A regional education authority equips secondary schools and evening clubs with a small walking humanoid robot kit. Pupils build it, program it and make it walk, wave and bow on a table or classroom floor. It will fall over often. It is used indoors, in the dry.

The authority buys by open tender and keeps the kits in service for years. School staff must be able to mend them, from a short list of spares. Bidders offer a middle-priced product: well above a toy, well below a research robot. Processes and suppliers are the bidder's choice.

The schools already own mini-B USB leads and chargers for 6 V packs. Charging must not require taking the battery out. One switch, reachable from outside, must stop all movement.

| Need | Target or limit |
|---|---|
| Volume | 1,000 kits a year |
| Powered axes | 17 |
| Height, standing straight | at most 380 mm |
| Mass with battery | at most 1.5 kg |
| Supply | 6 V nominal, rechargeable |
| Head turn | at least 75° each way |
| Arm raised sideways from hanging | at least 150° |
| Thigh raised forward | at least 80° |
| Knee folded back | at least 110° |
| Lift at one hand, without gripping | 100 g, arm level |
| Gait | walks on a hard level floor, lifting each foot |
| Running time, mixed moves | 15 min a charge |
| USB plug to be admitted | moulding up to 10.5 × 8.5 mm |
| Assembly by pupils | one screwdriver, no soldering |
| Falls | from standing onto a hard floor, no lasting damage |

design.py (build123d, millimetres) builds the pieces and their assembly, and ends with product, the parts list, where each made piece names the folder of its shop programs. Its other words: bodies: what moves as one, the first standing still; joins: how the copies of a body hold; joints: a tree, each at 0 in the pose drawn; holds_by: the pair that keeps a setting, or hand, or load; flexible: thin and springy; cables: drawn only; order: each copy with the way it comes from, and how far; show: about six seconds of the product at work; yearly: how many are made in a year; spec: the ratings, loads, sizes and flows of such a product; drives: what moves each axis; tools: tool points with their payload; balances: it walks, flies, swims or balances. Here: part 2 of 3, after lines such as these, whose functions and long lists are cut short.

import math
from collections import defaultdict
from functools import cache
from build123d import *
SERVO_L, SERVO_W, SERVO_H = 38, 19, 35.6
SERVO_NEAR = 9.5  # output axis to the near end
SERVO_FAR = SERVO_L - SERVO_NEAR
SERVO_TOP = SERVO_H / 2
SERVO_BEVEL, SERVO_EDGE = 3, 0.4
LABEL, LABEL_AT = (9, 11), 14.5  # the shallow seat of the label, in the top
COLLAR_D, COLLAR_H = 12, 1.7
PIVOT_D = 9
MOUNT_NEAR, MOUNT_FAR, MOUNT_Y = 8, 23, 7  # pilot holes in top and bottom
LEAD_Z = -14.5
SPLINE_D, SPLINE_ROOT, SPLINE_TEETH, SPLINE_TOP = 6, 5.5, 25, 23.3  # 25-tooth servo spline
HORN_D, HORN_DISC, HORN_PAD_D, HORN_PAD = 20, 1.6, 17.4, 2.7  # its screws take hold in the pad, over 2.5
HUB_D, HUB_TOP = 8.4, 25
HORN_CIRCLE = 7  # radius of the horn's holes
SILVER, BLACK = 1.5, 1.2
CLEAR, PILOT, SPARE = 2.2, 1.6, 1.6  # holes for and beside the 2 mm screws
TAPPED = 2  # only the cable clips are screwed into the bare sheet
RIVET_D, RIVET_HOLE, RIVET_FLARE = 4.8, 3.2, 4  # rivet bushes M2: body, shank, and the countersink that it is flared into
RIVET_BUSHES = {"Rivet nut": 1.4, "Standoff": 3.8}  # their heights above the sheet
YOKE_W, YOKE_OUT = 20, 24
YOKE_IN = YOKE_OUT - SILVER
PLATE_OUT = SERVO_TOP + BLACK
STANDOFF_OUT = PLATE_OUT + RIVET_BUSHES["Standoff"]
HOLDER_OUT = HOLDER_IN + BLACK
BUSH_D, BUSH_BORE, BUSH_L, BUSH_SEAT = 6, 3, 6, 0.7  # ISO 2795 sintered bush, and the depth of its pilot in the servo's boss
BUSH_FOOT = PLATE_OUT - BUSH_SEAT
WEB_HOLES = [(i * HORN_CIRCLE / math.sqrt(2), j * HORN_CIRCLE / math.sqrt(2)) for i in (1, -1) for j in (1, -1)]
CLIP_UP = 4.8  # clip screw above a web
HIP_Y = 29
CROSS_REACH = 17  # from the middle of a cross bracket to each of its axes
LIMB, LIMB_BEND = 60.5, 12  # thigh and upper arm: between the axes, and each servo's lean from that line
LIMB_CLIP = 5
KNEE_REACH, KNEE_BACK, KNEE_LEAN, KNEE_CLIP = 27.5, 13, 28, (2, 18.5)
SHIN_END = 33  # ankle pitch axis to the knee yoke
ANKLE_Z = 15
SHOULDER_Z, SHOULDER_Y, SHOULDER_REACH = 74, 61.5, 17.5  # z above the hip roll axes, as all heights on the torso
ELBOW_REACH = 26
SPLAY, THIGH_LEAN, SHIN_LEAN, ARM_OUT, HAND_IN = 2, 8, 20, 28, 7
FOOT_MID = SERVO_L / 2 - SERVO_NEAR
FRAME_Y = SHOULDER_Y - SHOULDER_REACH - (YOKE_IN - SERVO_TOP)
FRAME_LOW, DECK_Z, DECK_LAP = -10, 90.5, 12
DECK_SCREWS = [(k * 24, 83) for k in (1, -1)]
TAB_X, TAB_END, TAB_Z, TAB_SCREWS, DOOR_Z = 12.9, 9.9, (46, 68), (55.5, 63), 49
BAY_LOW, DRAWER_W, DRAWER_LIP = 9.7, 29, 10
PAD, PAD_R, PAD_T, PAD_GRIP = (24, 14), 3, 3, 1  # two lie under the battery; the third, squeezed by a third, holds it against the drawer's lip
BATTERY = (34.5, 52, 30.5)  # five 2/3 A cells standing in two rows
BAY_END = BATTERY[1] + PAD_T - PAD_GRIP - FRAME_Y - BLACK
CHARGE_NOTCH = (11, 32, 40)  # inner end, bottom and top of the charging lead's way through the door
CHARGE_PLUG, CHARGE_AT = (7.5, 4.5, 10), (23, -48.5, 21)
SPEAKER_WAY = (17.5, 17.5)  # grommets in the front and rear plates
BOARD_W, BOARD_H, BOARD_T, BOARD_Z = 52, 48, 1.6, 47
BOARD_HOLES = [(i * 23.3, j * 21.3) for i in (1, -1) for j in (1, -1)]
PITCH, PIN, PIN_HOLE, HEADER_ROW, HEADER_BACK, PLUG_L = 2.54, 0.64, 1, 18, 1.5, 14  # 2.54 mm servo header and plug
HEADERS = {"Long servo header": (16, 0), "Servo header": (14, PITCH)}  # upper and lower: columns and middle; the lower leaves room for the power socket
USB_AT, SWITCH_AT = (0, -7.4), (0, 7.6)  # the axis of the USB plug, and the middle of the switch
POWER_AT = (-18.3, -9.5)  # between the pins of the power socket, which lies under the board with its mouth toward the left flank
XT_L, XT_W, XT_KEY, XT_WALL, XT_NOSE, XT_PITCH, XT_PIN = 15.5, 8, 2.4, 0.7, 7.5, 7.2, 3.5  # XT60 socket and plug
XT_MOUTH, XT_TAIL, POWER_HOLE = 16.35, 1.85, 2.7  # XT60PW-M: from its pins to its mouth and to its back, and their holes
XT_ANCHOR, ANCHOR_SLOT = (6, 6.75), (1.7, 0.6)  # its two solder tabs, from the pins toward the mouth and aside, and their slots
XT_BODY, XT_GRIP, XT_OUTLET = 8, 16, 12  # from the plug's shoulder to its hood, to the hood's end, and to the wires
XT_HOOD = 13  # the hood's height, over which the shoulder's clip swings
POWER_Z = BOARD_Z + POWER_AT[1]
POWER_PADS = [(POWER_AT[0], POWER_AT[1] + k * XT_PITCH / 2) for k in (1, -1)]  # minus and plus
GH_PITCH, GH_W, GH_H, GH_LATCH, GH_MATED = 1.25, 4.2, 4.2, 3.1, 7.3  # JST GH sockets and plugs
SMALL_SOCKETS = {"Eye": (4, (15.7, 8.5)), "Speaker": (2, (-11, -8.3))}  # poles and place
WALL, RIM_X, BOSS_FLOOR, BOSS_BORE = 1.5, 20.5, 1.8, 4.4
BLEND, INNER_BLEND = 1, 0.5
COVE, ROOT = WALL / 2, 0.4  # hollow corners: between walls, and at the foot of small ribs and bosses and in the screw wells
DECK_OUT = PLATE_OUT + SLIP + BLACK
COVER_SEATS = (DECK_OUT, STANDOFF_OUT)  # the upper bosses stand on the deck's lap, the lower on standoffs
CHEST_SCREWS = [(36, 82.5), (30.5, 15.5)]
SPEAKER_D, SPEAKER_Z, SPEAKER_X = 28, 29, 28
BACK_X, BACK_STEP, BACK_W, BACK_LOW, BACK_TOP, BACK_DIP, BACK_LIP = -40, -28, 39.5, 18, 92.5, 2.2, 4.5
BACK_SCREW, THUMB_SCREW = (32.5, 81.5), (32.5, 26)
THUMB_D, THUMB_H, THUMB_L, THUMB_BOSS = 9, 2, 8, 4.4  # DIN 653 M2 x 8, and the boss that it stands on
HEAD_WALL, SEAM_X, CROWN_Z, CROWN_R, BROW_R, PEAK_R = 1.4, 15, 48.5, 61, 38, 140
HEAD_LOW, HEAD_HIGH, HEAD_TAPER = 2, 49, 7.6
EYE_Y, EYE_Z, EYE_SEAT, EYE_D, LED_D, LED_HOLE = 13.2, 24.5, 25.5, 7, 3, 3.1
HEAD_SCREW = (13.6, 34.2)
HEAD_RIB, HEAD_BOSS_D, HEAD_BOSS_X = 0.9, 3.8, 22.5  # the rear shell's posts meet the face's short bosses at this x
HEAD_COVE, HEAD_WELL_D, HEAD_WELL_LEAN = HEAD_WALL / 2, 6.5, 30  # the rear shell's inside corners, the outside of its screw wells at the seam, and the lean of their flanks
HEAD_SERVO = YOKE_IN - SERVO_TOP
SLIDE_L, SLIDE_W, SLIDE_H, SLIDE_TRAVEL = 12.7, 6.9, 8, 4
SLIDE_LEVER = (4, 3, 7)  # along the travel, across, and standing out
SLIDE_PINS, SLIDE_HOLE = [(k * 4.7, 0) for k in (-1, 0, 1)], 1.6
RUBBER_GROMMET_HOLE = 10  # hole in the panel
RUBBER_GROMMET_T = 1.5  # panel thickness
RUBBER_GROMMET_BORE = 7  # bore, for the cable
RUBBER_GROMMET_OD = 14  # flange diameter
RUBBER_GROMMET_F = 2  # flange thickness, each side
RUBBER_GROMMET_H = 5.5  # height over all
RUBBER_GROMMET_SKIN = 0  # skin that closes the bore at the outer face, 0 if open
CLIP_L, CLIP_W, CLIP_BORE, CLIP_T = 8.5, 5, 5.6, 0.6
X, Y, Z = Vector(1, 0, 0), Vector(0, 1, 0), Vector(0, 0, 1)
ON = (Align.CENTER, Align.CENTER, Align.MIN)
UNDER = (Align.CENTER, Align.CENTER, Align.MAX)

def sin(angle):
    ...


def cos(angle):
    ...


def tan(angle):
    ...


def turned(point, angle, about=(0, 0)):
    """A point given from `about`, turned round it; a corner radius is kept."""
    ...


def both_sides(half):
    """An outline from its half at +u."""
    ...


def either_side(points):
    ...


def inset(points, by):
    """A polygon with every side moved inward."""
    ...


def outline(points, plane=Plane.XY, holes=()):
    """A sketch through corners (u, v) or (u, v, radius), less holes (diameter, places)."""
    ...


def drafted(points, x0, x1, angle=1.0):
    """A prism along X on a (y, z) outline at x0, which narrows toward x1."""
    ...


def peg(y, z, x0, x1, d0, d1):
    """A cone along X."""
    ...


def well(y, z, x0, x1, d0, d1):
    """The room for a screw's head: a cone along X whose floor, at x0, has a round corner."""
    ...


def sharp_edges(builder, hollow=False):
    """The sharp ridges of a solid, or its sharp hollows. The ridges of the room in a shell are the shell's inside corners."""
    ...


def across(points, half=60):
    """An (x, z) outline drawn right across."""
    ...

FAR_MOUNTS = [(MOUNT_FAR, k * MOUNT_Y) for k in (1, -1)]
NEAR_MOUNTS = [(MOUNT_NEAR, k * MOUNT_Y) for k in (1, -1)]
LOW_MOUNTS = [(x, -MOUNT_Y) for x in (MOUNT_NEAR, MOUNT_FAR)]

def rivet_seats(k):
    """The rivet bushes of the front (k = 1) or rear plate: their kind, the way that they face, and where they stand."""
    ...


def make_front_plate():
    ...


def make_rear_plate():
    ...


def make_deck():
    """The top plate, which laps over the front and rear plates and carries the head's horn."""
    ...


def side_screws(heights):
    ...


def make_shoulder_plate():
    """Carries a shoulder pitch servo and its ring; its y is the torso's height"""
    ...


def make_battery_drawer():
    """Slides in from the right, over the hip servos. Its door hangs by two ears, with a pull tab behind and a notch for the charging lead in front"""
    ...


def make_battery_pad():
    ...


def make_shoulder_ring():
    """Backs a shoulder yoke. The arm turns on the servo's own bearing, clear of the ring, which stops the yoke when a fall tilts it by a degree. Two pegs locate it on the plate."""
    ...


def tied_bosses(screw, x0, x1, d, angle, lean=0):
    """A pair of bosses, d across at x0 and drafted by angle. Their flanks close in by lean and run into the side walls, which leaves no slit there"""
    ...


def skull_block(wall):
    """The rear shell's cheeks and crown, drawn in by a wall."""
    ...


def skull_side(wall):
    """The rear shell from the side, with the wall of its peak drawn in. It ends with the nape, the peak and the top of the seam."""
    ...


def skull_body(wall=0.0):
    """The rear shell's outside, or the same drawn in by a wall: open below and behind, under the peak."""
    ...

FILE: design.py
def skull_bores(wall=0.0):
    floor = SEAM_X - 2
    return [(peg if wall else well)(y, z, floor + 2 * wall / HEAD_WALL, -30, BOSS_BORE + 1.5 * wall, BOSS_BORE + 1.5 * wall + 1.8) for y, z in either_side([HEAD_SCREW])]


def skull_room():
    """The room inside the rear shell, round its bosses and the two stepped ribs that hold the servo, with its corners rounded"""
    top, (*_, nape, peak, seam) = HEAD_SERVO + SERVO_H + 0.05, skull_side(HEAD_WALL)
    foot = (nape[0] + (nape[0] - peak[0]) * nape[1] / (peak[1] - nape[1]), 0)
    corner = lambda edge: (at := edge.center()).X < SEAM_X - 0.1 and at.Z > HEAD_LOW + 1 and math.hypot(at.X + SERVO_NEAR, at.Z - top) > 1  # the servo's seat stays sharp
    with BuildPart() as room:
        add(skull_block(HEAD_WALL))
        add(across([foot, peak, seam, (SEAM_X, 0)]), mode=Mode.INTERSECT)
        for low, tip in ((top - 0.3, 0), (top - 6, -SERVO_NEAR - 0.05)):
            add([drafted([(k * 5.1, low), (k * 6.9, low), (k * 6.9, 55), (k * 5.1, 55)], -30, tip, 0.6) for k in (1, -1)], mode=Mode.SUBTRACT)
        fillet(sharp_edges(room).filter_by(corner), HEAD_COVE)
        add(tied_bosses(HEAD_SCREW, SEAM_X, -30, HEAD_WELL_D, 1.15, HEAD_WELL_LEAN), mode=Mode.SUBTRACT)
        fillet(sharp_edges(room).filter_by(corner), INNER_BLEND)
    return room.part


@cache
def make_rear_head_shell():
    with BuildPart() as shell:
        add(skull_body())
        add(skull_room(), mode=Mode.SUBTRACT)
        add([peg(y, z, SEAM_X, HEAD_BOSS_X, HEAD_BOSS_D + 0.8, HEAD_BOSS_D + 0.6) for y, z in either_side([HEAD_SCREW])])
        fillet(sharp_edges(shell, hollow=True).filter_by(GeomType.CIRCLE), ROOT)
        add(skull_bores(), mode=Mode.SUBTRACT)
        add([peg(y, z, SEAM_X - 3, HEAD_BOSS_X, CLEAR, CLEAR + 0.2) for y, z in either_side([HEAD_SCREW])], mode=Mode.SUBTRACT)
    return shell.part


# ---------------------------------------------------------------- Controller

def header_columns(name):
    columns, _ = HEADERS[name]
    return [(n - (columns - 1) / 2) * PITCH for n in range(columns)]


def header_pins(name, k):
    """The holes of the upper (k = 1) or lower header, column by column: earth, supply, signal."""
    return [(HEADERS[name][1] + u, k * (HEADER_ROW - row * PITCH)) for u in header_columns(name) for row in range(3)]


@cache
def make_controller_board():
    with BuildPart() as board:
        with BuildSketch():
            RectangleRounded(BOARD_W, BOARD_H, 2)
            with Locations(*BOARD_HOLES):
                Circle(CLEAR / 2, mode=Mode.SUBTRACT)
            with Locations(*POWER_PADS):
                Circle(POWER_HOLE / 2, mode=Mode.SUBTRACT)
            with Locations(*[(POWER_AT[0] - XT_ANCHOR[0], POWER_AT[1] + k * XT_ANCHOR[1]) for k in (1, -1)]):
                SlotOverall(*ANCHOR_SLOT, mode=Mode.SUBTRACT)
            with Locations(*[(SWITCH_AT[0] + u, SWITCH_AT[1] + v) for u, v in SLIDE_PINS]):
                Circle(SLIDE_HOLE / 2, mode=Mode.SUBTRACT)
            with Locations(*[pin for name, k in zip(HEADERS, (1, -1)) for pin in header_pins(name, k)]):
                Circle(PIN_HOLE / 2, mode=Mode.SUBTRACT)
        extrude(amount=BOARD_T)
    return board.part


# ---------------------------------------------------------------- Bought parts

def spline(plane):
    with BuildSketch(plane) as teeth:
        Polygon(*[turned(((SPLINE_D, SPLINE_ROOT)[n % 2] / 2, 0), 180 * n / SPLINE_TEETH) for n in range(2 * SPLINE_TEETH)], align=None)
    return teeth.sketch


@cache
def make_servo_case():
    ends = both_sides([(SERVO_W / 2 - SERVO_EDGE, -SERVO_TOP), (SERVO_W / 2 + 1, 1 + SERVO_EDGE - SERVO_TOP), (SERVO_W / 2 + 1, SERVO_TOP - SERVO_EDGE - 1), (SERVO_W / 2 - SERVO_EDGE, SERVO_TOP)])
    side = [(-SERVO_NEAR, -SERVO_TOP), (SERVO_FAR - SERVO_EDGE, -SERVO_TOP), (SERVO_FAR, SERVO_EDGE - SERVO_TOP), (SERVO_FAR, SERVO_TOP - SERVO_BEVEL), (SERVO_FAR - SERVO_BEVEL, SERVO_TOP),
            (SERVO_BEVEL - SERVO_NEAR, SERVO_TOP), (-SERVO_NEAR, SERVO_TOP - SERVO_BEVEL)]
    with BuildPart() as case:
        with BuildSketch():
            with Locations((FOOT_MID, 0)):
                RectangleRounded(SERVO_L, SERVO_W, 1.2)
        extrude(amount=SERVO_TOP, both=True)
        add(across(side), mode=Mode.INTERSECT)
        extrude(outline(ends, Plane.YZ), amount=SERVO_L, both=True, mode=Mode.INTERSECT)
        with Locations((LABEL_AT, 0, SERVO_TOP)):
            Box(*LABEL, 0.2, align=UNDER, mode=Mode.SUBTRACT)
        with BuildSketch(Plane.XY.offset(7), Plane.XY.offset(-13)):  # seams between lid, middle and floor
            with Locations((FOOT_MID, 0)):
                Rectangle(SERVO_L + 1, SERVO_W + 1)
                RectangleRounded(SERVO_L - 0.3, SERVO_W - 0.3, 1.1, mode=Mode.SUBTRACT)
        extrude(amount=0.2, mode=Mode.SUBTRACT)
        Cylinder(COLLAR_D / 2, SERVO_TOP + COLLAR_H, align=ON)
        Cylinder(PIVOT_D / 2, PLATE_OUT, align=UNDER)
        with Locations((0, 0, SERVO_TOP + COLLAR_H)):
            Cylinder(SPLINE_D / 2 + 0.05, 4, align=UNDER, mode=Mode.SUBTRACT)
        with Locations((0, 0, -PLATE_OUT)):
            Cylinder(1.2, 7.5, align=ON, mode=Mode.SUBTRACT)
            Cylinder(BUSH_D / 2 + 0.05, BUSH_SEAT, align=ON, mode=Mode.SUBTRACT)
        with Locations(*[(u, v, k * (SERVO_TOP - 3)) for u, v in FAR_MOUNTS + NEAR_MOUNTS for k in (1, -1)]):
            Cylinder(PILOT / 2, 6, mode=Mode.SUBTRACT)
        with Locations(*[(u, k * v, -SERVO_TOP) for u, v in ((-6.5, 6.5), (26.2, 3.5)) for k in (1, -1)]):  # the four case screws
            Cylinder(1.5, 0.8, align=ON, mode=Mode.SUBTRACT)
        with Locations((-SERVO_NEAR, 0, LEAD_Z)):
            Box(2, 4.2, 1.6, mode=Mode.SUBTRACT)
    return case.part


@cache
def make_servo_output():
    neck = SERVO_TOP + COLLAR_H
    with BuildPart() as output:
        with Locations((0, 0, neck)):
            Cylinder(SPLINE_D / 2, 4, align=UNDER)
        extrude(spline(Plane.XY.offset(neck)), amount=SPLINE_TOP - neck)
        with Locations((0, 0, SPLINE_TOP)):
            Cylinder(1.5, 6, align=UNDER, mode=Mode.SUBTRACT)
    return output.part


@cache
def make_servo_horn():
    with BuildPart() as horn:
        with Locations((0, 0, YOKE_IN)):
            Cylinder(HORN_D / 2, HORN_DISC, align=UNDER)
            Cylinder(HORN_PAD_D / 2, HORN_PAD, align=UNDER)
            Cylinder(HUB_D / 2, HUB_TOP - YOKE_IN, align=ON)
            with PolarLocations(HORN_CIRCLE, 8):
                Cylinder(PILOT / 2, HORN_PAD, align=UNDER, mode=Mode.SUBTRACT)
        chamfer(horn.edges().group_by(Axis.Z)[-1], 0.5)
        extrude(spline(Plane.XY.offset(SPLINE_TOP)), amount=-4, mode=Mode.SUBTRACT)
        Cylinder(1.6, HUB_TOP, align=ON, mode=Mode.SUBTRACT)
    return horn.part


@cache
def make_idler_bush():
    """Goes through the cheek into its pilot, in line with the output. It bears the screw's load, and the cheek turns on it."""
    with BuildPart() as bush:
        Cylinder(BUSH_D / 2, BUSH_L, align=ON)
        Cylinder(BUSH_BORE / 2, BUSH_L, align=ON, mode=Mode.SUBTRACT)
        chamfer(bush.edges().filter_by(GeomType.CIRCLE), 0.2)
    return bush.part


# Cross-recess screws with small heads: diameter, length, pitch (negative: it cuts its own thread), head diameter, head height (negative: countersunk)
SCREWS = {"Horn screw": (2, 4, -0.6, 3, -0.6), "Sunk case screw": (2, 6, -0.6, 3, -0.6), "Web screw": (2, 5, 0.4, 3, -0.6), "Sole screw": (2, 5, 0.4, 3, -0.6),
          "Case screw": (2, 6, -0.6, 3.5, 1.2), "Long case screw": (2, 7, -0.6, 3.5, 1.2), "Head screw": (2, 14, -0.6, 3.5, 1.2),
          "Pivot screw": (3, 12, -1, 7.5, 1.3), "Output screw": (3, 6, 0.5, 5.2, 1.3),
          "Clip screw": (2, 3, 0.4, 3.5, 1.2), "Frame screw": (2, 4, 0.4, 3.5, 1.2), "Panel screw": (2, 5, 0.4, 3.5, 1.2), "Cover screw": (2, 6, 0.4, 3.5, 1.2)}
NUT_FLATS, NUT_H = 4, 1.6  # ISO 4032 M2
FLARE = (RIVET_FLARE - RIVET_HOLE) / 2


@cache
def make_screw(name):
    d, length, _, head, high = SCREWS[name]
    shank = [(d / 2, 0.3 - length), (d / 2 - 0.3, -length), (0, -length)]
    with BuildPart() as screw:
        with BuildSketch(Plane.XZ):
            with BuildLine():
                if high > 0:
                    Polyline((head / 2, high / 2), (head / 2, 0), (d / 2, 0), *shank, (0, high), (head / 2 - high, high))
                    TangentArc((head / 2 - high, high), (head / 2, high / 2), tangent=(1, 0))
                else:
                    Polyline((head / 2, 0), (head / 2, high + (head - d) / 2), (d / 2, high), *shank, (0, 0), close=True)
            make_face()
        revolve(axis=Axis.Z)
        with Locations((0, 0, max(high, 0))):
            for turn in (0, 90):
                Box(min(0.55 * head, d), 0.22 * d, 0.75 * abs(high), rotation=(0, 0, turn), align=UNDER, mode=Mode.SUBTRACT)
    return screw.part


@cache
def make_thumb_screw():
    """Its knurl is left plain"""
    with BuildPart() as screw:
        Cylinder(THUMB_D / 2, THUMB_H, align=ON)
        Cylinder(TAPPED / 2, THUMB_L, align=UNDER)
        chamfer(screw.edges().group_by(Axis.Z)[-1], 0.5)
        chamfer(screw.edges().group_by(Axis.Z)[0], 0.3)
    return screw.part


@cache
def make_nut():
    with BuildPart() as nut:
        with BuildSketch():
            RegularPolygon(NUT_FLATS / 2, 6, major_radius=False)
            Circle(TAPPED / 2, mode=Mode.SUBTRACT)
        extrude(amount=NUT_H)
    return nut.part


@cache
def make_rivet_bush(name):
    """As set: its serrated shoulder stands on z = 0, and its shank is flared behind the sheet. The serrations are left out"""
    high, body, shank, bore = RIVET_BUSHES[name], RIVET_D / 2, RIVET_HOLE / 2, TAPPED / 2
    with BuildPart() as bush:
        with BuildSketch(Plane.XZ):
            Polygon((bore, high), (bore, FLARE - BLACK), (bore + FLARE, -BLACK), (shank + FLARE, -BLACK), (shank, FLARE - BLACK), (shank, 0), (body, 0), (body, high), align=None)
        revolve(axis=Axis.Z)
        chamfer(bush.edges().group_by(Axis.Z)[-1].sort_by(SortBy.RADIUS)[-1], 0.2)
    return bush.part


@cache
def make_cable_clip():
    """A nylon P-clip: its screw on the origin, its loop toward +X, the cables along Y."""
    outer = CLIP_BORE / 2 + CLIP_T
    with BuildPart() as clip:
        with BuildSketch(Plane.XZ):
            Polygon((-CLIP_W / 2, 0), (CLIP_L, 0), (CLIP_L, 2 * CLIP_T), (-CLIP_W / 2, 2 * CLIP_T), align=None)
            with Locations((CLIP_L, outer + 0.01)):
                Circle(outer)
                Circle(CLIP_BORE / 2, mode=Mode.SUBTRACT)
        extrude(amount=CLIP_W / 2, both=True)
        fillet(clip.edges().filter_by(Axis.Z).group_by(Axis.X)[0], 2)
        Hole(CLEAR / 2)
    return clip.part


@cache
def make_servo_header(name):
    """Three rows of angled pins. The front row stands on y = 0 of the board's top, and the pins point to +Y."""
    with BuildPart() as header:
        with Locations((0, HEADER_BACK + PITCH / 2, 0)):
            Box(HEADERS[name][0] * PITCH, PITCH, 3 * PITCH, align=ON)
        with BuildSketch(*[Plane.YZ.offset(u) for u in header_columns(name)]):
            for row in range(3):
                y, z, tip, h = -row * PITCH, (row + 0.5) * PITCH, HEADER_BACK + PITCH + 6, PIN / 2
                Polygon((y - h, -3), (y + h, -3), (y + h, z - h), (tip, z - h), (tip, z + h), (y - h, z + h), align=None)
        extrude(amount=PIN / 2, both=True)
    return header.part


@cache
def make_servo_plug():
    """The usual three-pole servo plug. All columns of the header are alike, with a fuse ahead of the supply pin in the middle, and a resistor behind the signal pin."""
    with BuildPart() as plug:
        with Locations((0, PLUG_L / 2, 0.05)):
            Box(PITCH - 0.06, PLUG_L, 3 * PITCH, align=ON)
        chamfer(plug.edges().filter_by(Axis.Y).group_by(Axis.X)[-1], 0.5)
        with Locations(*[(0, 0, (row + 0.5) * PITCH) for row in range(3)]):
            Box(PIN - 0.03, 14, PIN - 0.03, mode=Mode.SUBTRACT)
    return plug.part


BATTERY_Y, BATTERY_LOW = BAY_END - BATTERY[1] / 2, BAY_LOW + BLACK + PAD_T


@cache
def make_battery():
    with BuildPart() as pack:
        with BuildSketch():
            RectangleRounded(*BATTERY[:2], 8)
        extrude(amount=BATTERY[2])
        fillet(pack.edges().filter_by(Plane.XY), 1)
    return pack.part


XT_OUTLINE = both_sides([(XT_W / 2, XT_L / 2, 1), (XT_W / 2, XT_KEY - XT_L / 2), (XT_W / 2 - XT_KEY, -XT_L / 2)])  # the bevelled end, at minus, is the key
XT_POLES = [(0, k * XT_PITCH / 2) for k in (1, -1)]


@cache
def make_power_socket():
    """Its mouth points to +Z. It lies with its -X face on the board, and its pins turn down into it at z = 0."""
    with BuildPart() as socket:
        extrude(outline(XT_OUTLINE, Plane.XY.offset(-XT_TAIL)), amount=XT_TAIL + XT_MOUTH)
        extrude(outline(both_sides([(XT_L / 2 + 0.1, -XT_TAIL, 4), (XT_L / 2 + 0.1, XT_MOUTH)]), Plane.YZ), amount=XT_W, both=True, mode=Mode.INTERSECT)
        extrude(outline(inset(XT_OUTLINE, XT_WALL), Plane.XY.offset(XT_MOUTH)), amount=-XT_NOSE - 0.3, mode=Mode.SUBTRACT)
        with Locations(*XT_POLES):
            Cylinder(XT_PIN / 2, XT_MOUTH - 1, align=ON)
        with BuildSketch(Plane.YZ):
            with Locations(*either_side([(XT_PITCH / 2, 0)])):
                Circle(POWER_HOLE / 2 - 0.1)
            with Locations(*either_side([XT_ANCHOR[::-1]])):
                Rectangle(ANCHOR_SLOT[1] - 0.2, ANCHOR_SLOT[0] - 0.5)
        extrude(amount=-XT_W / 2 - 3)
    return socket.part


@cache
def make_battery_plug():
    """Its shoulder lies on z = 0, and its nose points to -Z. The moulded hood is the grip: it holds the wires, which leave toward +X, off their solder cups."""
    with BuildPart() as plug:
        extrude(outline(inset(XT_OUTLINE, XT_WALL + 0.1)), amount=-XT_NOSE)
        chamfer(plug.edges().group_by(Axis.Z)[0], 0.3)
        extrude(outline(XT_OUTLINE), amount=XT_BODY)
        with BuildSketch(Plane.XY.offset(XT_BODY)):
            RectangleRounded(XT_W, XT_HOOD, 2)
        extrude(amount=XT_GRIP - XT_BODY)
        fillet(plug.edges().group_by(Axis.Z)[-1], 1)
        with Locations(*XT_POLES):
            Cylinder(XT_PIN / 2 - 0.015, XT_NOSE, align=UNDER, mode=Mode.SUBTRACT)
        with Locations(*[(0, k * XT_HOOD / 2, XT_OUTLET + z) for k in (1, -1) for z in (-2, 0, 2)]):  # finger grooves
            Box(XT_W, 1, 1, mode=Mode.SUBTRACT)
    return plug.part


@cache
def make_charging_plug():
    """Its wires enter at z = 0, and its mouth points to -Z."""
    wide, thick, length = CHARGE_PLUG
    with BuildPart() as plug:
        extrude(outline(both_sides([(wide / 2, thick / 2), (wide / 2, 1 - thick / 2), (wide / 2 - 1, -thick / 2)])), amount=-length)
        with Locations(*[(k * 1.5, 0, -length) for k in (1, -1)]):
            Box(1.6, 1.6, 5, align=ON, mode=Mode.SUBTRACT)
    return plug.part


def gh_outline(poles):
    """A small plug seen from its wires; the latch is its key."""
    half = (poles + 1) * GH_PITCH / 2
    return both_sides([(half, -1.5), (half, 0.7), (0.9, 0.7), (0.9, 1.6)])


@cache
def make_small_socket(name):
    poles, _ = SMALL_SOCKETS[name]
    with BuildPart() as socket:
        Box((poles + 2.6) * GH_PITCH, GH_W, GH_H, align=ON)
        extrude(outline(gh_outline(poles), Plane.XY.offset(GH_H)), amount=-3, mode=Mode.SUBTRACT)
        with Locations((0, GH_W / 2, GH_LATCH + 0.05)):
            Box(1.6, GH_W / 2, 1.4, align=UNDER, mode=Mode.SUBTRACT)
    return socket.part


@cache
def make_small_plug(name):
    poles, _ = SMALL_SOCKETS[name]
    with BuildPart() as plug:
        extrude(outline(inset(gh_outline(poles), 0.05), Plane.XY.offset(GH_H - 3)), amount=GH_MATED - GH_H + 3)
        chamfer(plug.edges().group_by(Axis.Z)[0], 0.3)
        extrude(outline([(1.5, GH_LATCH - 1.2), (2, GH_LATCH), (1.5, GH_LATCH)], Plane.YZ), amount=0.7, both=True)
    return plug.part


@cache
def make_switch_body():
    with BuildPart() as body:
        Box(SLIDE_L - 0.4, SLIDE_W - 0.4, SLIDE_H, align=ON)
        with Locations((0, 0, SLIDE_H)):
            Box(SLIDE_L, SLIDE_W, SLIDE_H - 0.8, align=UNDER)  # steel frame folded round the base
            Box(SLIDE_LEVER[0] + SLIDE_TRAVEL + 0.2, SLIDE_LEVER[1] + 0.2, 1, align=UNDER, mode=Mode.SUBTRACT)
        with Locations(*SLIDE_PINS):
            Box(1.2, 0.4, 3.2, align=UNDER)
    return body.part


@cache
def make_switch_lever():
    along, thick, out = SLIDE_LEVER
    with BuildPart() as lever:
        with Locations((-SLIDE_TRAVEL / 2, 0, SLIDE_H + out)):
            Box(along, thick, out + 0.95, align=UNDER)
        chamfer(lever.edges().group_by(Axis.Z)[-1], 0.3)
    return lever.part

def make_rubber_grommet_grommet():
    with BuildPart() as grommet:
        with Locations((0, 0, RUBBER_GROMMET_F / 2), (0, 0, -RUBBER_GROMMET_T - RUBBER_GROMMET_F / 2)):
            Cylinder(RUBBER_GROMMET_OD / 2, RUBBER_GROMMET_F)
        fillet(grommet.edges(), 0.4 * RUBBER_GROMMET_F)
        with Locations((0, 0, -RUBBER_GROMMET_T / 2)):
            Cylinder(RUBBER_GROMMET_HOLE / 2, RUBBER_GROMMET_T)  # the groove that the panel sits in
        with Locations((0, 0, RUBBER_GROMMET_F - RUBBER_GROMMET_SKIN)):
            Cylinder(RUBBER_GROMMET_BORE / 2, RUBBER_GROMMET_H - RUBBER_GROMMET_SKIN, align=(Align.CENTER, Align.CENTER, Align.MAX), mode=Mode.SUBTRACT)
        rims = grommet.edges().filter_by(GeomType.CIRCLE).filter_by(lambda e: abs(e.radius - RUBBER_GROMMET_BORE / 2) < 0.01).sort_by(Axis.Z)
        fillet(rims[:1] if RUBBER_GROMMET_SKIN else rims, 0.2 * RUBBER_GROMMET_F)
    return grommet.part


@cache
def make_speaker():
    """Its rim lies on z = 0 and it sounds toward +Z."""
    rim = SPEAKER_D / 2
    with BuildPart() as speaker:
        with BuildSketch(Plane.XZ):
            Polygon((0, -0.8), (4.8, -1.8), (rim - 2, -0.6), (rim - 2, 0), (rim, 0), (rim, -1.1), (rim - 2.3, -1.1), (rim - 2.6, -3.1), (6.7, -3.1), (6.7, -5), (0, -5), align=None)
        revolve(axis=Axis.Z)
    return speaker.part


@cache
def make_eye_led():
    with BuildPart() as led:
        Cylinder(LED_D / 2, 5.2, align=ON)
        fillet(led.edges().group_by(Axis.Z)[-1], 1.45)
        Cylinder(1.9, 1, align=ON)
        Box(3, 0.5, 4, align=UNDER)
    return led.part


# ---------------------------------------------------------------- Links, in the stance

SIDES = {"right": -1, "left": 1}
SHIN_L = KNEE_REACH + SHIN_END
LEG = 2 * 2 * CROSS_REACH + LIMB * cos(THIGH_LEAN) + SHIN_L * cos(SHIN_LEAN) + KNEE_BACK * sin(SHIN_LEAN)
LINK = {"torso": Pos(0, 0, ANKLE_Z + LEG * cos(SPLAY))}
LINK["head"] = LINK["torso"] * Pos(0, 0, DECK_Z)
for side, k in SIDES.items():
    LINK[f"{side} hip"] = LINK["torso"] * Pos(0, k * HIP_Y, 0) * Rot(k * SPLAY, 0, 0)
    LINK[f"{side} thigh"] = LINK[f"{side} hip"] * Pos(0, 0, -2 * CROSS_REACH) * Rot(0, -THIGH_LEAN, 0)
    LINK[f"{side} shin"] = LINK[f"{side} thigh"] * Pos(0, 0, -LIMB) * Rot(0, THIGH_LEAN + SHIN_LEAN, 0)
    LINK[f"{side} ankle"] = LINK[f"{side} shin"] * Pos(KNEE_BACK, 0, -SHIN_L) * Rot(0, -SHIN_LEAN, 0)
    LINK[f"{side} foot"] = LINK[f"{side} ankle"] * Pos(0, 0, -2 * CROSS_REACH) * Rot(-k * SPLAY, 0, 0)
    LINK[f"{side} shoulder"] = LINK["torso"] * Pos(0, k * SHOULDER_Y, SHOULDER_Z)
    LINK[f"{side} upper arm"] = LINK[f"{side} shoulder"] * Rot(k * ARM_OUT, 0, 0)
    LINK[f"{side} forearm"] = LINK[f"{side} upper arm"] * Pos(0, 0, -LIMB) * Rot(-k * (ARM_OUT + HAND_IN), 0, 0)
LINK["switch"] = LINK["torso"] * Plane((-STANDOFF_OUT - BOARD_T, -SWITCH_AT[0], BOARD_Z + SWITCH_AT[1]), x_dir=-Y, z_dir=-X).location

PLACES, BODIES = defaultdict(list), {link: [] for link in LINK}
ORDER, JOINS, SERVO, HORN, CASES, OUTPUTS, CLIP, PLUG = [], [], {}, {}, {}, {}, {}, {}
FLIP = Rot(180, 0, 0)


def on(link, origin=(0, 0, 0), x=X, z=Z):
    """A place on a link."""
    return LINK[link] * Plane(origin, x_dir=x, z_dir=z).location


def copy(piece, link, place):
    PLACES[piece].append(place)
    BODIES[link].append(f"{piece}-{len(PLACES[piece])}")
    return BODIES[link][-1]


def put(names, way=None, travel=12):
    return {"put": names, **({"from": [round(v, 5) for v in way], "travel": travel} if way else {})}


def up(place):
    return place.z_axis.direction


def group(name, steps):
    ORDER.append({"group": name, "steps": steps})
    return ["@" + name]


def screws(kind, link, face, places=((0, 0),)):
    """Screws whose heads bear on z = 0 of `face`."""
    return put([copy(kind, link, face * Pos(u, v)) for u, v in places], up(face), SCREWS[kind][1] + 1)


def bolts(kind, link, face, grip):
    """Four countersunk screws round a web's hole, and their nuts behind it."""
    back = face * Pos(0, 0, -grip) * FLIP
    return [screws(kind, link, face, WEB_HOLES), put([copy("Nut", link, back * Pos(u, v)) for u, v in WEB_HOLES], up(back), 4)]


def servo(joint, link, driven, at, horn):
    SERVO[joint], HORN[joint] = (link, at), (driven, horn)
    CASES[joint], OUTPUTS[joint] = copy("Servo case", link, at), copy("Servo output", driven, horn)
    return [CASES[joint], OUTPUTS[joint]]


def top_screws(joint, mounts, face=PLATE_OUT):
    link, at = SERVO[joint]
    return screws("Case screw", link, at * Pos(0, 0, face), mounts)


def bottom_screws(joint, mounts, face=PLATE_OUT):
    link, at = SERVO[joint]
    return screws("Case screw", link, at * Pos(0, 0, -face) * FLIP, [(u, -v) for u, v in mounts])


def fit_horn(joint):
    link, at = HORN[joint]
    return [put([copy("Servo horn", link, at)], up(at), 6), screws("Output screw", link, at * Pos(0, 0, HUB_TOP))]


def close_joint(joint):
    """With the horn cheek screwed on, the idler bush goes in from outside, on its screw."""
    (link, at), (driven, horn) = SERVO[joint], HORN[joint]
    seat = at * Pos(0, 0, -BUSH_FOOT) * FLIP
    return [screws("Horn screw", driven, horn * Pos(0, 0, YOKE_OUT), [(0, HORN_CIRCLE), (HORN_CIRCLE, 0), (0, -HORN_CIRCLE)]),
            put([copy("Idler bush", link, seat)], up(seat), BUSH_L + 1), screws("Pivot screw", link, seat * Pos(0, 0, BUSH_L))]


def fit_clip(name, link, origin, toward, normal, kind="Clip screw"):
    at = on(link, origin, toward, normal)
    CLIP[name] = (link, at)
    return [put([copy("Cable clip", link, at)], up(at), 8), screws(kind, link, at * Pos(0, 0, 2 * CLIP_T))]


def limb(link, first, second, before, after, bow, axis, horns):
    """Two servos between a long and a short plate. The limb bows toward `bow`, and the outputs point along `axis`."""
    lean = bow * sin(LIMB_BEND)
    servos = [servo(first, link, before, on(link, x=lean - Z * cos(LIMB_BEND), z=axis), horns[0]),
              servo(second, link, after, on(link, Z * -LIMB, lean + Z * cos(LIMB_BEND), axis), horns[1])]
    plate = lambda height: on(link, Z * (-LIMB / 2) + axis * height, bow.cross(axis), axis)
    way = up(plate(0))
    return [put([copy("Long limb plate", link, plate(-PLATE_OUT))]), *[put(unit, way) for unit in servos],
            *[bottom_screws(joint, FAR_MOUNTS + NEAR_MOUNTS) for joint in (first, second)],
            put([copy("Short limb plate", link, plate(SERVO_TOP))], way), *[top_screws(joint, FAR_MOUNTS) for joint in (first, second)],
            *fit_horn(first), *fit_horn(second)]


LIMB_CLIP_AT = LIMB / 2 * tan(LIMB_BEND) + LIMB_CLIP / cos(LIMB_BEND)
CROSS_CLIP = CLIP_UP - SILVER / 2


def leg(side, k):
    """From the sole up to the hip's cross bracket."""
    hip, thigh, shin, ankle, foot = (f"{side} {part}" for part in ("hip", "thigh", "shin", "ankle", "foot"))
    roll, pitch, knee, hip_pitch = (f"{side} {joint}" for joint in ("ankle roll", "ankle pitch", "knee", "hip pitch"))
    out, fork = Y * k, Vector(sin(KNEE_LEAN), 0, -cos(KNEE_LEAN))
    tray, low = on(foot, (0, 0, SILVER - ANKLE_Z), X * k), [(u, k * v) for u, v in LOW_MOUNTS]
    steps = [put([copy(f"{side.title()} sole", foot, on(foot, (0, 0, -ANKLE_Z)))]), put([copy("Foot holder", foot, tray)], Z),
             *bolts("Sole screw", foot, tray * Pos(0, FOOT_MID, -SILVER) * FLIP, SILVER + BLACK),
             put(servo(roll, foot, ankle, on(foot, x=out, z=X), on(ankle, Z * (-2 * CROSS_REACH), Z, X)), Z),
             top_screws(roll, low, HOLDER_OUT), bottom_screws(roll, low, HOLDER_OUT), *fit_horn(roll)]
    cross = copy("Cross bracket " + "BA"[k > 0], ankle, on(ankle, Z * -CROSS_REACH, X, -Z))
    steps += [put([cross], up(LINK[ankle]), 25), *close_joint(roll)]

    web = Vector(KNEE_BACK, 0, -KNEE_REACH)
    holder = on(shin, web, -out, -Z)
    unit = servo(pitch, shin, ankle, on(shin, web - Z * SHIN_END, Z, -out), on(ankle, x=-Z, z=-out))
    bare = [m for m in FAR_MOUNTS + NEAR_MOUNTS if m != (MOUNT_FAR, -k * MOUNT_Y)]
    built = group(shin, [put([copy(f"{side.title()} knee yoke", shin, on(shin, web, -out))]), put([copy("Shin holder", shin, holder)], up(holder)),
                         *bolts("Web screw", shin, holder * Pos(0, 0, -SILVER) * FLIP, SILVER + BLACK), put(unit, up(holder), 28),
                         top_screws(pitch, FAR_MOUNTS, HOLDER_OUT), bottom_screws(pitch, bare, HOLDER_OUT), *fit_horn(pitch)])
    steps += [put(built, up(LINK[ankle]), 25), *close_joint(pitch)]

    built = group(thigh, limb(thigh, hip_pitch, knee, hip, shin, X, -out, [on(hip, Z * (-2 * CROSS_REACH), Z, -out), on(shin, x=fork, z=-out)]))
    steps += [put(built, -HORN[knee][1].x_axis.direction, 25), *close_joint(knee)]
    cross = copy("Cross bracket " + "AB"[k > 0], hip, on(hip, Z * -CROSS_REACH))
    steps += [put([cross], up(LINK[hip]), 25), *close_joint(hip_pitch)]

    steps += fit_clip(f"{side} heel", ankle, (-YOKE_OUT, 0, -CROSS_REACH - CROSS_CLIP), out * cos(30) - Z * sin(30), -X)
    steps += fit_clip(f"{side} ankle", ankle, out * YOKE_OUT + Z * (CROSS_CLIP - CROSS_REACH), -X * cos(25) + Z * sin(25), out)
    steps += fit_clip(f"{side} shin", shin, web + X * MOUNT_Y + out * HOLDER_OUT + Z * (MOUNT_FAR - SHIN_END), -X, out, "Long case screw")
    steps += fit_clip(f"{side} knee", shin, web + out * YOKE_OUT - X * KNEE_CLIP[0] + Z * KNEE_CLIP[1], -X * cos(30) - Z * sin(30), out)
    steps += fit_clip(f"{side} thigh", thigh, X * LIMB_CLIP_AT + out * PLATE_OUT - Z * (LIMB / 2), -X, out)
    return group(f"{side} leg", steps)


def arm(side, k):
    """Upper arm, forearm and hand."""
    shoulder, upper, fore, roll, elbow = (f"{side} {part}" for part in ("shoulder", "upper arm", "forearm", "shoulder roll", "elbow"))
    out, wrist = Y * k, on(fore, Z * -ELBOW_REACH)
    steps = limb(upper, roll, elbow, shoulder, fore, out, X, [on(shoulder, x=-out, z=X), on(fore, x=-Z, z=X)])
    built = group(fore, [put([copy(f"{side.title()} hand", fore, wrist)]), put([copy("Elbow yoke", fore, wrist)], up(wrist)),
                         *bolts("Web screw", fore, wrist * Pos(0, 0, SILVER), 2 * SILVER)])
    steps += [put(built, -up(wrist), 25), *close_joint(elbow)]
    steps += fit_clip(upper, upper, out * LIMB_CLIP_AT - X * PLATE_OUT - Z * (LIMB / 2), -out, -X)
    return group(f"{side} arm", steps)


def side_face(k, height):
    """A face on the torso's side, with its y up."""
    return on("torso", Y * (k * (FRAME_Y + height)), X * -k, Y * k)


def shoulder_unit(side, k):
    joint, link = f"{side} shoulder pitch", f"{side} shoulder"
    axis = Vector(0, k * (FRAME_Y - SERVO_TOP), SHOULDER_Z)
    unit = servo(joint, "torso", link, on("torso", axis, -Z, Y * k), on("torso", axis, -Z, Y * k))
    return group(joint, [put([copy("Shoulder plate", "torso", side_face(k, 0))]), put(unit, Y * -k),
                         screws("Sunk case screw", "torso", SERVO[joint][1] * Pos(0, 0, PLATE_OUT), FAR_MOUNTS + NEAR_MOUNTS), *fit_horn(joint)])


def head_unit():
    """The head stands on its servo, whose horn is screwed to the deck."""
    at = on("head", Z * YOKE_IN, X, -Z)
    steps = [put(servo("head yaw", "head", "torso", at, at)), *fit_horn("head yaw"), put([copy("Deck", "torso", on("torso"))], -Z),
             screws("Horn screw", "torso", on("head", Z * -BLACK, X, -Z), WEB_HOLES)]
    face = copy("Face shell", "head", on("head"))
    eyes = [copy("Eye LED", "head", on("head", (EYE_SEAT - 1, y, z), Z, X)) for y, z in either_side([(EYE_Y, EYE_Z)])]
    JOINS.extend([eye, face, "glue"] for eye in eyes)
    return group("head", steps + [put(group("face", [put([face]), put(eyes, -X, 6)]), X, 20), put([copy("Rear head shell", "head", on("head"))], -X, 30),
                                  screws("Head screw", "head", on("head", X * (SEAM_X - 2), Y, -X), [(y, -z) for y, z in either_side([HEAD_SCREW])])])


def front_face(x):
    return on("torso", X * x, Y, X)


def rear_face(x):
    return on("torso", X * -x, -Y, -X)


# The header column that each lead is plugged on, counted from the robot's left: upper header, lower header
LEG_LEADS, ARM_LEADS = ("hip roll", "ankle roll", "ankle pitch", "knee", "hip pitch"), ("shoulder roll", "elbow", "shoulder pitch")
CHANNELS = ({"head yaw": 7} | {f"left {joint}": 1 + n for n, joint in enumerate(ARM_LEADS)} | {f"right {joint}": 14 - n for n, joint in enumerate(ARM_LEADS)},
            {f"left {joint}": 1 + n for n, joint in enumerate(LEG_LEADS)} | {f"right {joint}": 10 - n for n, joint in enumerate(LEG_LEADS)})
BOARD_UNDER = rear_face(STANDOFF_OUT) * Pos(0, BOARD_Z)
POWER_SEAT = on("torso", (XT_W / 2 - STANDOFF_OUT, -POWER_AT[0], POWER_Z), X, Y)
PLUG["Battery"] = POWER_SEAT * Pos(0, 0, XT_MOUTH)


def controller():
    """The board comes with its sockets and the main switch soldered on; every lead is plugged in afterwards."""
    top = BOARD_UNDER * Pos(0, 0, BOARD_T)
    board, power = copy("Controller board", "torso", BOARD_UNDER), copy("Power socket", "torso", POWER_SEAT)
    switch = [copy("Switch body", "torso", LINK["switch"]), copy("Switch lever", "switch", LINK["switch"])]
    steps, plugging = [put([board]), put([power], X, 5), put(switch, -X, 5)], []
    JOINS.extend([part, board, "solder"] for part in (power, switch[0]))
    for (name, (_, middle)), k, channels in zip(HEADERS.items(), (1, -1), CHANNELS):
        at = top * Pos(middle, k * HEADER_ROW) * Rot(0, 0, 90 - 90 * k)
        header = copy(name, "torso", at)
        steps.append(put([header], -X, 5))
        JOINS.append([header, board, "solder"])
        for lead, column in channels.items():
            PLUG[lead] = at * Pos(k * header_columns(name)[column], HEADER_BACK + PITCH)
            plug = copy("Servo plug", "torso", PLUG[lead])
            JOINS.append([plug, header, "press"])  # its sprung contacts grip the pins, and it pulls off by hand
            plugging.append(put([plug], Z * k, 7))
    for name, (_, place) in SMALL_SOCKETS.items():
        PLUG[name] = top * Pos(*place)
        socket, plug = (copy(f"{name} {part}", "torso", PLUG[name]) for part in ("socket", "plug"))
        steps.append(put([socket], -X, 5))
        JOINS.append([socket, board, "solder"])
        plugging.append(put([plug], -X, 5))
        JOINS.append([plug, socket, "snap"])
    return [put(group("controller", steps), -X, 20), screws("Panel screw", "torso", top, BOARD_HOLES), *plugging]


def supply():
    """The battery slides in from the right, clear of the frame, with its power lead ahead of it. It is charged in place, by its other lead."""
    drawer, battery = copy("Battery drawer", "torso", on("torso")), copy("Battery", "torso", on("torso", (0, BATTERY_Y, BATTERY_LOW)))
    pads = [copy("Battery pad", "torso", on("torso", (0, BATTERY_Y + k * PAD[1], BAY_LOW + BLACK))) for k in (1, -1)]
    pads.append(copy("Battery pad", "torso", on("torso", (-2, -FRAME_Y - BLACK, BATTERY_LOW + PAD[1] / 2 + 1), X, Y)))
    charging = copy("Charging plug", "torso", on("torso", CHARGE_AT))
    JOINS.extend([pad, drawer, "glue"] for pad in pads)
    return [put(group("battery", [put([drawer]), put(pads[:2], Z, 30), put(pads[2:], Y, 10), put([battery], Z, 40)]), -Y, 62),
            screws("Panel screw", "torso", side_face(-1, 2 * BLACK), side_screws([DOOR_Z])), put([charging], -Y)]


def plug_in():
    """The battery's plug goes straight in from the left, with both covers on. Its hood stands out of the flank, where finger and thumb take it from above and below."""
    plug = copy("Battery plug", "torso", PLUG["Battery"])
    JOINS.append([plug, "Power socket-1", "press"])  # its sprung contacts grip the pins, and it pulls off by hand
    return put([plug], Y, 15)


def covers():
    chest, speaker = copy("Chest cover", "torso", on("torso")), copy("Speaker", "torso", front_face(SPEAKER_X) * Pos(0, SPEAKER_Z))
    JOINS.append([speaker, chest, "glue"])
    steps = [put(group("chest", [put([chest]), put([speaker], -X)]), X, 20), put([copy("Back cover", "torso", on("torso"))], -X, 25)]
    for face, places in ((front_face, CHEST_SCREWS), (rear_face, [BACK_SCREW])):
        steps += [screws("Cover screw", "torso", face(seat + BOSS_FLOOR), either_side([place])) for place, seat in zip(places, COVER_SEATS)]
    return steps + [put([copy("Thumb screw", "torso", rear_face(-BACK_STEP) * Pos(*place)) for place in either_side([THUMB_SCREW])], -X, THUMB_L + 1)]


def fitted_plate(name, k):
    """The front (k = 1) or rear plate with its rivet bushes, which are set after anodising, and its grommet."""
    plate = copy(name, "torso", on("torso"))
    bushes = [put([copy(kind, "torso", on("torso", seat, Z, way)) for seat in seats], way, 3) for kind, way, seats in rivet_seats(k)]
    grommet = copy("Grommet", "torso", on("torso", (k * PLATE_OUT, *SPEAKER_WAY), Z, X * k))
    JOINS.extend([bush, plate, "stake"] for step in bushes for bush in step["put"])
    JOINS.append([grommet, plate, "snap"])
    return [put([plate]), *bushes, put([grommet], X * k, 6)]


def robot():
    hips = {f"{side} hip roll": servo(f"{side} hip roll", "torso", f"{side} hip", on("torso", Y * (k * HIP_Y), Y * -k, X), on(f"{side} hip", x=-Z, z=X)) for side, k in SIDES.items()}
    steps = fitted_plate("Rear plate", -1)
    for joint, unit in hips.items():
        steps += [put(unit, X), bottom_screws(joint, FAR_MOUNTS + NEAR_MOUNTS)]
    steps += [put(group("front", fitted_plate("Front plate", 1)), X)]
    for joint in hips:
        steps += [top_screws(joint, FAR_MOUNTS), *fit_horn(joint)]
    for side, k in SIDES.items():
        steps += [put(shoulder_unit(side, k), Y * k, 40), screws("Frame screw", "torso", side_face(k, BLACK), side_screws(TAB_SCREWS))]
    steps += [put(head_unit(), Z, 15), *[screws("Frame screw", "torso", face(DECK_OUT), DECK_SCREWS) for face in (front_face, rear_face)]]
    steps += controller() + supply()
    for side, k in SIDES.items():
        steps += [put(leg(side, k), -up(LINK[f"{side} hip"]), 25), *close_joint(f"{side} hip roll")]
    for side, k in SIDES.items():
        link, joint, built = f"{side} shoulder", f"{side} shoulder roll", arm(side, k)
        web = on(link, Y * (-k * SHOULDER_REACH), X, Y * k)
        steps += [put([copy("Shoulder ring", "torso", side_face(k, BLACK) * Pos(0, SHOULDER_Z))], Y * k), put([copy("Shoulder yoke", link, web)], Y * k),
                  screws("Horn screw", link, web * Pos(0, 0, SILVER), WEB_HOLES), put(built, Y * k, 25), *close_joint(joint)]
        steps += fit_clip(link, link, (-YOKE_OUT, k * (CLIP_UP - SHOULDER_REACH), 0), Z, -X)
    return steps + covers() + [plug_in()]


MAIN_STEPS = robot()

# ---------------------------------------------------------------- Leads

CORE, THIN, CHARGING, POWER = 1.2, 0.9, 1.5, 3.2
RIBBON = BLACK_WIRE, RED_WIRE, GREY_WIRE = "black plastic", "red plastic", "light grey plastic"  # earth, supply, signal
CABLES = []


def over(link, k, *points):
    """Points of a lead's way on a link, with y outward: place, heading, and the side on which its last core lies."""
    marks = []
    for at, way, side in [[Vector(x, k * y, z) for x, y, z in point] for point in points]:
        marks.append((link, on(link, at, way.cross(side).cross(way), way), CORE))
    return marks


def loop(link, k, side, *places):
    """A loop of slack: at each place it heads from the one before to the one after. The first and the last only steer it."""
    return over(link, k, *[(b, Vector(c) - Vector(a), side) for a, b, c in zip(places, places[1:], places[2:])])


def beside(marks, core=0, layer=0):
    """The same way, so many cores to the side and so many leads further out in the bundle."""
    return [(link, at * Pos(core * pitch, -layer * CORE), pitch) for link, at, pitch in marks]


def from_servo(joint, side):
    link, at = SERVO[joint]
    return [(link, at * Plane((0.8 - SERVO_NEAR, 0, LEAD_Z), x_dir=Y * side, z_dir=-X).location, CORE)]


def doubled_back(joint, side, aside, end):
    """The lead turns round the servo's end, inside the sweep of the bracket's web, and lies flat between case and cheek, so far aside, up to x = end."""
    link, at = SERVO[joint]
    flat = -(PLATE_OUT + YOKE_IN + CORE) / 2
    marks = (((-12.6, 0.3 * aside, (LEAD_Z + flat) / 2), (0, 0.07 * aside, -1)), ((-7, 0.85 * aside, flat), (1, 0.04 * aside, 0)), ((end, aside, flat), X))
    return [(link, at * Plane(place, x_dir=Vector(way).cross(Y * side).cross(Vector(way)), z_dir=way).location, CORE) for place, way in marks]


def clipped(name, way, side=X):
    link, at = CLIP[name]
    return [(link, at * Plane((CLIP_L, 0, CLIP_BORE / 2 + CLIP_T), x_dir=side, z_dir=Y * way).location, CORE)]


def to_plug(lead):
    return [("torso", PLUG[lead] * Plane((0, PLUG_L, 1.5 * PITCH), x_dir=Z, z_dir=-Y).location, PITCH)]


def to_small_plug(name, pole):
    poles, _ = SMALL_SOCKETS[name]
    return [("torso", PLUG[name] * Pos((pole - (poles - 1) / 2) * GH_PITCH, -0.4, GH_MATED) * FLIP, GH_PITCH)]


def wire(d, finish, marks):
    CABLES.append({"d": d, "finish": finish, "through": [[link, list(at.position), list(up(at))] for link, at, _ in marks]})


def ribbon(joint, side, marks):
    for core, finish in enumerate(RIBBON, -1):
        wire(CORE, finish, beside(from_servo(joint, side) + marks + to_plug(joint), core))


def leg_leads(side, k):
    """They gather in the clips on the outside of the leg, pass behind the hip, and rise into the tail of the back cover."""
    hip, thigh, shin, ankle, foot = (f"{side} {part}" for part in ("hip", "thigh", "shin", "ankle", "foot"))
    knee_z = -LIMB
    tail = (over(hip, k, ((-17, 31.5, -30), (-8, -4, 5), -Z), ((-30.5, 12, -15), (-2, -7, 6), -X))
            + over("torso", k, ((-31, 26, -8), (1, -9, -2), -X), ((-27.3, 14.5, -10.5), (5, -8, 1), -X)))
    high = clipped(thigh, k) + over(thigh, k, ((-3, 31, -11), (-5, 3, 8), -X)) + tail
    low = clipped(shin, k) + over(shin, k, ((9, 27, -24), (-2, 1, 9), -X)) + clipped(f"{side} knee", k) + over(shin, k, ((-4, 32, -1), (-5, 0, 9), -X)) + high
    starts = {
        "ankle roll": (-k, over(foot, k, ((-22, -16, -1), -X, -Z), ((-29.5, -6, -1), (-1, 9, 2), -Z)) + clipped(f"{side} heel", -k)
                       + over(ankle, k, ((-22, 18, -18), (7, 7, 2), (-1, 1, -1))) + clipped(ankle, k) + over(ankle, k, ((-4.5, 31.5, 1), (4, 0, 9), -X)), low),
        "ankle pitch": (k, doubled_back(f"{side} ankle pitch", k, -8 * k, 5), low),
        "knee": (k, over(thigh, k, ((-8.5, 15.5, knee_z - 14.5), (-9, 2, 0), (0, -1, -1)), ((-14.5, 19, knee_z - 2), (1, 2, 9), -X), ((-5, 22, knee_z + 16), (6, 0, 8), -X)), high),
        "hip pitch": (-k, doubled_back(f"{side} hip pitch", -k, -6 * k, 9) + over(thigh, k, ((-6, 25, -16), (-4, 9, 0), (-1, 0, 0)), ((-11, 29, -10), (-6, 1, 7), (-1, 0, -1))), tail)}
    for layer, (joint, (lay, start, shared)) in zip((1, 0, -1, -2), starts.items()):
        y = abs(PLUG[f"{side} {joint}"].position.Y)
        ribbon(f"{side} {joint}", lay, start + beside(shared, layer=k * layer) + over("torso", k, ((-23.8, y, -1), (-1, -1, 9), -X)))
    ribbon(f"{side} hip roll", k, over("torso", k, ((-18, 43.2, 5), (-6, 0, 8), (-1, 0, -1)), ((-22.5, 36, 13), (-2, -9, 1), -X), ((-23.8, 25, 9), (0, -9, -4), -X), ((-24.5, 16.5, 5), (-2, -9, 0), -X)))


def arm_leads(side, k):
    """Two hang in a loop behind the shoulder and enter the side of the back cover; the third comes up through the deck."""
    shoulder, upper = f"{side} shoulder", f"{side} upper arm"
    shared = (over(shoulder, k, ((-30, -3, 6.5), (2, -9, 4), Z)) + clipped(shoulder, -k, Z) + over(shoulder, k, ((-30.8, -17.5, 5.2), (-7, 0, -7), Z))
              + over("torso", k, ((-37, 46, 60), (-1, 0, -9), -X), ((-30, 45, 53), (9, -1, 0), -Z), ((-23, 42.6, 62), (0, -1, 9), X), ((-23.3, 36, 70.5), (-1, -9, 1), X)))
    starts = {
        "shoulder roll": (k, doubled_back(f"{side} shoulder roll", k, -6 * k, 11) + over(upper, k, ((-25.3, -0.5, -17.5), (-9, 4, 0), (0, 1, 0)), ((-29, 2.5, -11), (-2, 2, 9), Y)), 25.8),
        "elbow": (k, over(upper, k, ((-14.5, -3, -LIMB - 16), -Z, (-1, -1, 0)), ((-15, 2.8, -LIMB - 22), Y, -X), ((-17, 10.5, -LIMB - 9), (-1, 2, 9), -X),
                          ((-18.8, 15.1, -48), (-2, 1, 9), -X), ((-23, 9, -38), (-1, -7, 7), (-1, -1, -1))) + clipped(upper, k) + over(upper, k, ((-30.5, 7, -12), (-3, 0, 9), (-1, -1, 0))), 27.1)}
    for layer, (joint, (lay, start, y)) in zip((0.5, -0.5), starts.items()):
        column = abs(PLUG[f"{side} {joint}"].position.Y)
        top = ((-27.4, (y + column) / 2, 86 + (y - column) / 2), -Y, -X)
        ribbon(f"{side} {joint}", lay, start + beside(shared, layer=k * layer) + over("torso", k, ((-26.5, y, 85), (-1, 0, 9), (-2, -1, 0)), top))
    ribbon(f"{side} shoulder pitch", -k, over("torso", k, ((0, 11.8, 87.4), Y, -X), ((0, 24, 85.7), (-1, 9, 1), -X), ((-3.5, 30, 89.9), (-5, 1, 8), (-1, 0, -1)),
                                             ((-13, 28.5, 94), (-9, -4, 0), Y), ((-25, 18, 93.5), (-4, -9, -2), -X)))


def head_leads():
    """They leave under the peak, and each side hangs in a loop that lets the head turn, before it drops into the open top of the back cover."""
    slack = lambda k: (over("head", k, ((-19.5, 2.5, 25), (-8, 1, -4), (1, 0, -1)))
                       + over("torso", k, ((-26.5, 8, DECK_Z + 20), (-3, 8, -3), -X), ((-25.5, 21, DECK_Z + 13), (1, 0, -9), -X), ((-24.5, 10.5, DECK_Z + 6.5), (-1, -9, -3), -X)))
    ribbon("head yaw", 1, over("head", 1, ((-13.8, 0.5, 31.5), (-4, 1, -9), (0, -1, 0))) + slack(1) + over("torso", 1, ((-27.3, 3, DECK_Z - 1), (-2, -3, -9), -X)))
    down = over("torso", -1, ((-30, 6, DECK_Z + 4), (-6, -1, -7), (-1, 1, 1)), ((-34.3, 9, DECK_Z - 7), (-1, 3, -9), Y), ((-35.2, 15, 66), (0, 1, -9), Y), ((-35.3, 15.7, 59), -Z, Y))
    for first, k in ((0, 1), (2, -1)):
        way = over("head", k, ((EYE_SEAT - 4.5, EYE_Y, EYE_Z), -X, Z), ((5, 11.3, 27), (-9, 0, 2), Z), ((-8.5, 10.6, 28), (-9, -2, 0), Z))
        for core in (0, 1):
            wire(THIN, BLACK_WIRE, beside(way, core - 0.5) + beside(slack(-1), core - 0.5, k / 2) + beside(down, first + core - 1.5) + to_small_plug("Eye", first + core))


def speaker_lead():
    """A loop lets the chest cover be laid aside; then through both plates, beside the battery"""
    x = SPEAKER_X - 4.5
    way = over("torso", 1, ((x + 1, 7.5, SPEAKER_Z + 5), (-1, 7, 7), (0, -1, 1)))
    way += loop("torso", 1, X, (x + 1, 7.5, 34), (x, 15, 44), (x, 15.5, 58), (x, 22.5, 66), (x, 29.5, 58), (x, 29, 38), (x + 1.5, 24.5, 24), (x, 19, 17))
    way += over("torso", 1, *[((k * (PLATE_OUT + 1), *SPEAKER_WAY), -X, (0, -1, -1)) for k in (1, -1)], ((-27.5, 19.3, 22), (-4, 1, 9), (-1, -1, 0)), ((-32.5, 17, 32), (-5, -5, 8), (-1, -2, 0)),
                ((-35.3, 12.1, 36.5), (0, -4, 8), -Y))
    for pole, finish in enumerate((RED_WIRE, BLACK_WIRE)):
        wire(THIN, finish, beside(way, pole - 0.5) + to_small_plug("Speaker", pole))


def battery_leads():
    """The power lead runs forward from its plug, dips under the shoulder's sweep and turns into the open flank, with slack for the plug's way out.
    The charging lead hangs at the right waist."""
    x, y, bend, turn, dip, back = XT_W - STANDOFF_OUT, XT_MOUTH + XT_OUTLET - POWER_AT[0], 3.5 * POWER, 2, 5, 8
    for finish, k in ((RED_WIRE, -1), (BLACK_WIRE, 1)):
        z = POWER_Z + k * XT_PITCH / 2
        wire(POWER, finish, over("torso", 1, ((x, y, z), X, Z), ((x + 6.5, y, z - 2.2), (4, 0, -3), Z), ((turn, y, z - dip), X, Z), ((turn + bend, y - bend, z - dip), -Y, Z),
                                 ((turn + bend - back / 2, (y - bend + BAY_END) / 2, z - dip), (-5, -6, 0), Z), ((turn + bend - back, BAY_END, z - dip), -Y, Z)))
        (u, w, top), high = CHARGE_AT, sum(CHARGE_NOTCH[1:]) / 2 + k * CHARGING / 2
        wire(CHARGING, finish, over("torso", 1, ((12.6, BATTERY_Y - BATTERY[1] / 2 + 0.8, high), (2, -9, 0), Z), ((16.5 + k * 0.5, -46, high - 2), (7, -5, -5), Z), ((u + k * 1.5, w, top), -Z, X)))


for side, k in SIDES.items():
    leg_leads(side, k)
    arm_leads(side, k)
head_leads()
speaker_lead()
battery_leads()

# ---------------------------------------------------------------- Axes

SERVO_PEAK, SERVO_RATED, SERVO_SPEED = 0.9, 0.3, 545  # the servo is sold by its stall torque; a third of that is taken as rated
SHIN_LINE = SHIN_LEAN - math.degrees(math.atan2(KNEE_BACK, SHIN_L))
# A servo turns 180 degrees. Beyond 94 forward the thigh meets the hip's cross bracket, and beyond 15 up the foot's servo meets the ankle's.
AXES = [("head yaw", "torso", "head", Z, (-90, 90), 0)]
for side, k in SIDES.items():  # joint, the links before and after it, axis, range from the straight limb, angle in the stance
    AXES += [(f"{side} {joint}", before if before == "torso" else f"{side} {before}", f"{side} {after}", axis, limits, stance) for joint, before, after, axis, limits, stance in (
        ("hip roll", "torso", "hip", X * k, (-15, 90), SPLAY), ("hip pitch", "hip", "thigh", -Y, (-60, 94), THIGH_LEAN),
        ("knee", "thigh", "shin", Y, (-50, 130), THIGH_LEAN + SHIN_LINE), ("ankle pitch", "shin", "ankle", -Y, (-60, 60), SHIN_LINE),
        ("ankle roll", "ankle", "foot", X * k, (-45, 15), -SPLAY), ("shoulder pitch", "torso", "shoulder", -Y, (-60, 120), 0),
        ("shoulder roll", "shoulder", "upper arm", X * k, (0, 180), ARM_OUT), ("elbow", "upper arm", "forearm", X * k, (-90, 90), -ARM_OUT - HAND_IN))]


# The hand swings in only above the thigh; a leg swings right out only under a raised arm, and in only if the other leg gives way.
MAKE_WAY = {f"{side} elbow": {"after": {f"{side} shoulder roll": 60}} for side in SIDES}
MAKE_WAY |= {f"{side} hip roll": {"after": {f"{side} shoulder roll": 120, f"{other} shoulder roll": 60, f"{other} hip roll": 25}} for side, other in zip(SIDES, reversed(SIDES))}


def hinge(name, before, after, axis, limits, stance):
    return {"name": name, "type": "hinge", "on": before, "moves": after, "at": list(LINK[after].position),
            "axis": list((LINK[after] * Pos(axis)).position - LINK[after].position), "range": [round(v - stance, 1) for v in limits], **MAKE_WAY.get(name, {})}


def both(**moves):
    return {f"{side} {joint.replace('_', ' ')}": angle for side in SIDES for joint, angle in moves.items()}


def sway(stance, swing, angle=14):
    """Both legs roll, and bring the weight over one foot."""
    return {f"{stance} hip roll": -angle, f"{stance} ankle roll": angle, f"{swing} hip roll": angle, f"{swing} ankle roll": -angle}


def stride(swing, stance, turn):
    """One step: the swinging leg comes up and forward, and the arms swing against it."""
    return {f"{swing} hip pitch": 45, f"{swing} knee": 70, f"{swing} ankle pitch": 25, f"{swing} shoulder pitch": -35, f"{stance} shoulder pitch": 60, "head yaw": turn}


FEET_DOWN = both(hip_pitch=0, knee=0, ankle_pitch=0, shoulder_pitch=0)
MOVES = [(sway("left", "right") | both(shoulder_roll=15), 0.4), (stride("right", "left", -30), 0.7), (FEET_DOWN, 0.5),
         (sway("right", "left"), 0.5), (stride("left", "right", 30), 0.7), (FEET_DOWN | both(shoulder_roll=65, elbow=90) | {"head yaw": -60}, 0.7),
         (both(shoulder_roll=115, elbow=40) | {"head yaw": 60, "left hip roll": 40, "left ankle roll": -30}, 0.7), (sway("right", "left") | both(shoulder_roll=65), 0.5),
         (sway("left", "right") | both(shoulder_roll=15, elbow=0) | {"head yaw": 0}, 0.5), (both(shoulder_pitch=85) | {"right hip pitch": 70, "right knee": 20}, 0.6),
         (FEET_DOWN, 0.6), (both(hip_roll=0, ankle_roll=0, shoulder_roll=0), 0.4)]
SHOW = [{"move": {"main switch": SLIDE_TRAVEL}, "seconds": 0.2}, {"light": True, "seconds": 0.2}, *[{"move": move, "seconds": seconds} for move, seconds in MOVES]]

if __name__ == "__main__":
    assembly = Compound(children=[
        *[at * make_rear_plate() for at in PLACES["Rear plate"]],  # Rear plate
        *[at * make_front_plate() for at in PLACES["Front plate"]],  # Front plate
        *[at * make_deck() for at in PLACES["Deck"]],  # Deck
        *[at * make_shoulder_plate() for at in PLACES["Shoulder plate"]],  # Shoulder plate
        *[at * make_shoulder_ring() for at in PLACES["Shoulder ring"]],  # Shoulder ring
        *[at * make_battery_drawer() for at in PLACES["Battery drawer"]],  # Battery drawer
        *[at * make_battery_pad() for at in PLACES["Battery pad"]],  # Battery pad
        *[at * make_battery() for at in PLACES["Battery"]],  # Battery
        *[at * make_battery_plug() for at in PLACES["Battery plug"]],  # Battery plug
        *[at * make_charging_plug() for at in PLACES["Charging plug"]],  # Charging plug
        *[at * make_power_socket() for at in PLACES["Power socket"]],  # Power socket
        *[at * make_switch_body() for at in PLACES["Switch body"]],  # Switch body
        *[at * make_switch_lever() for at in PLACES["Switch lever"]],  # Switch lever
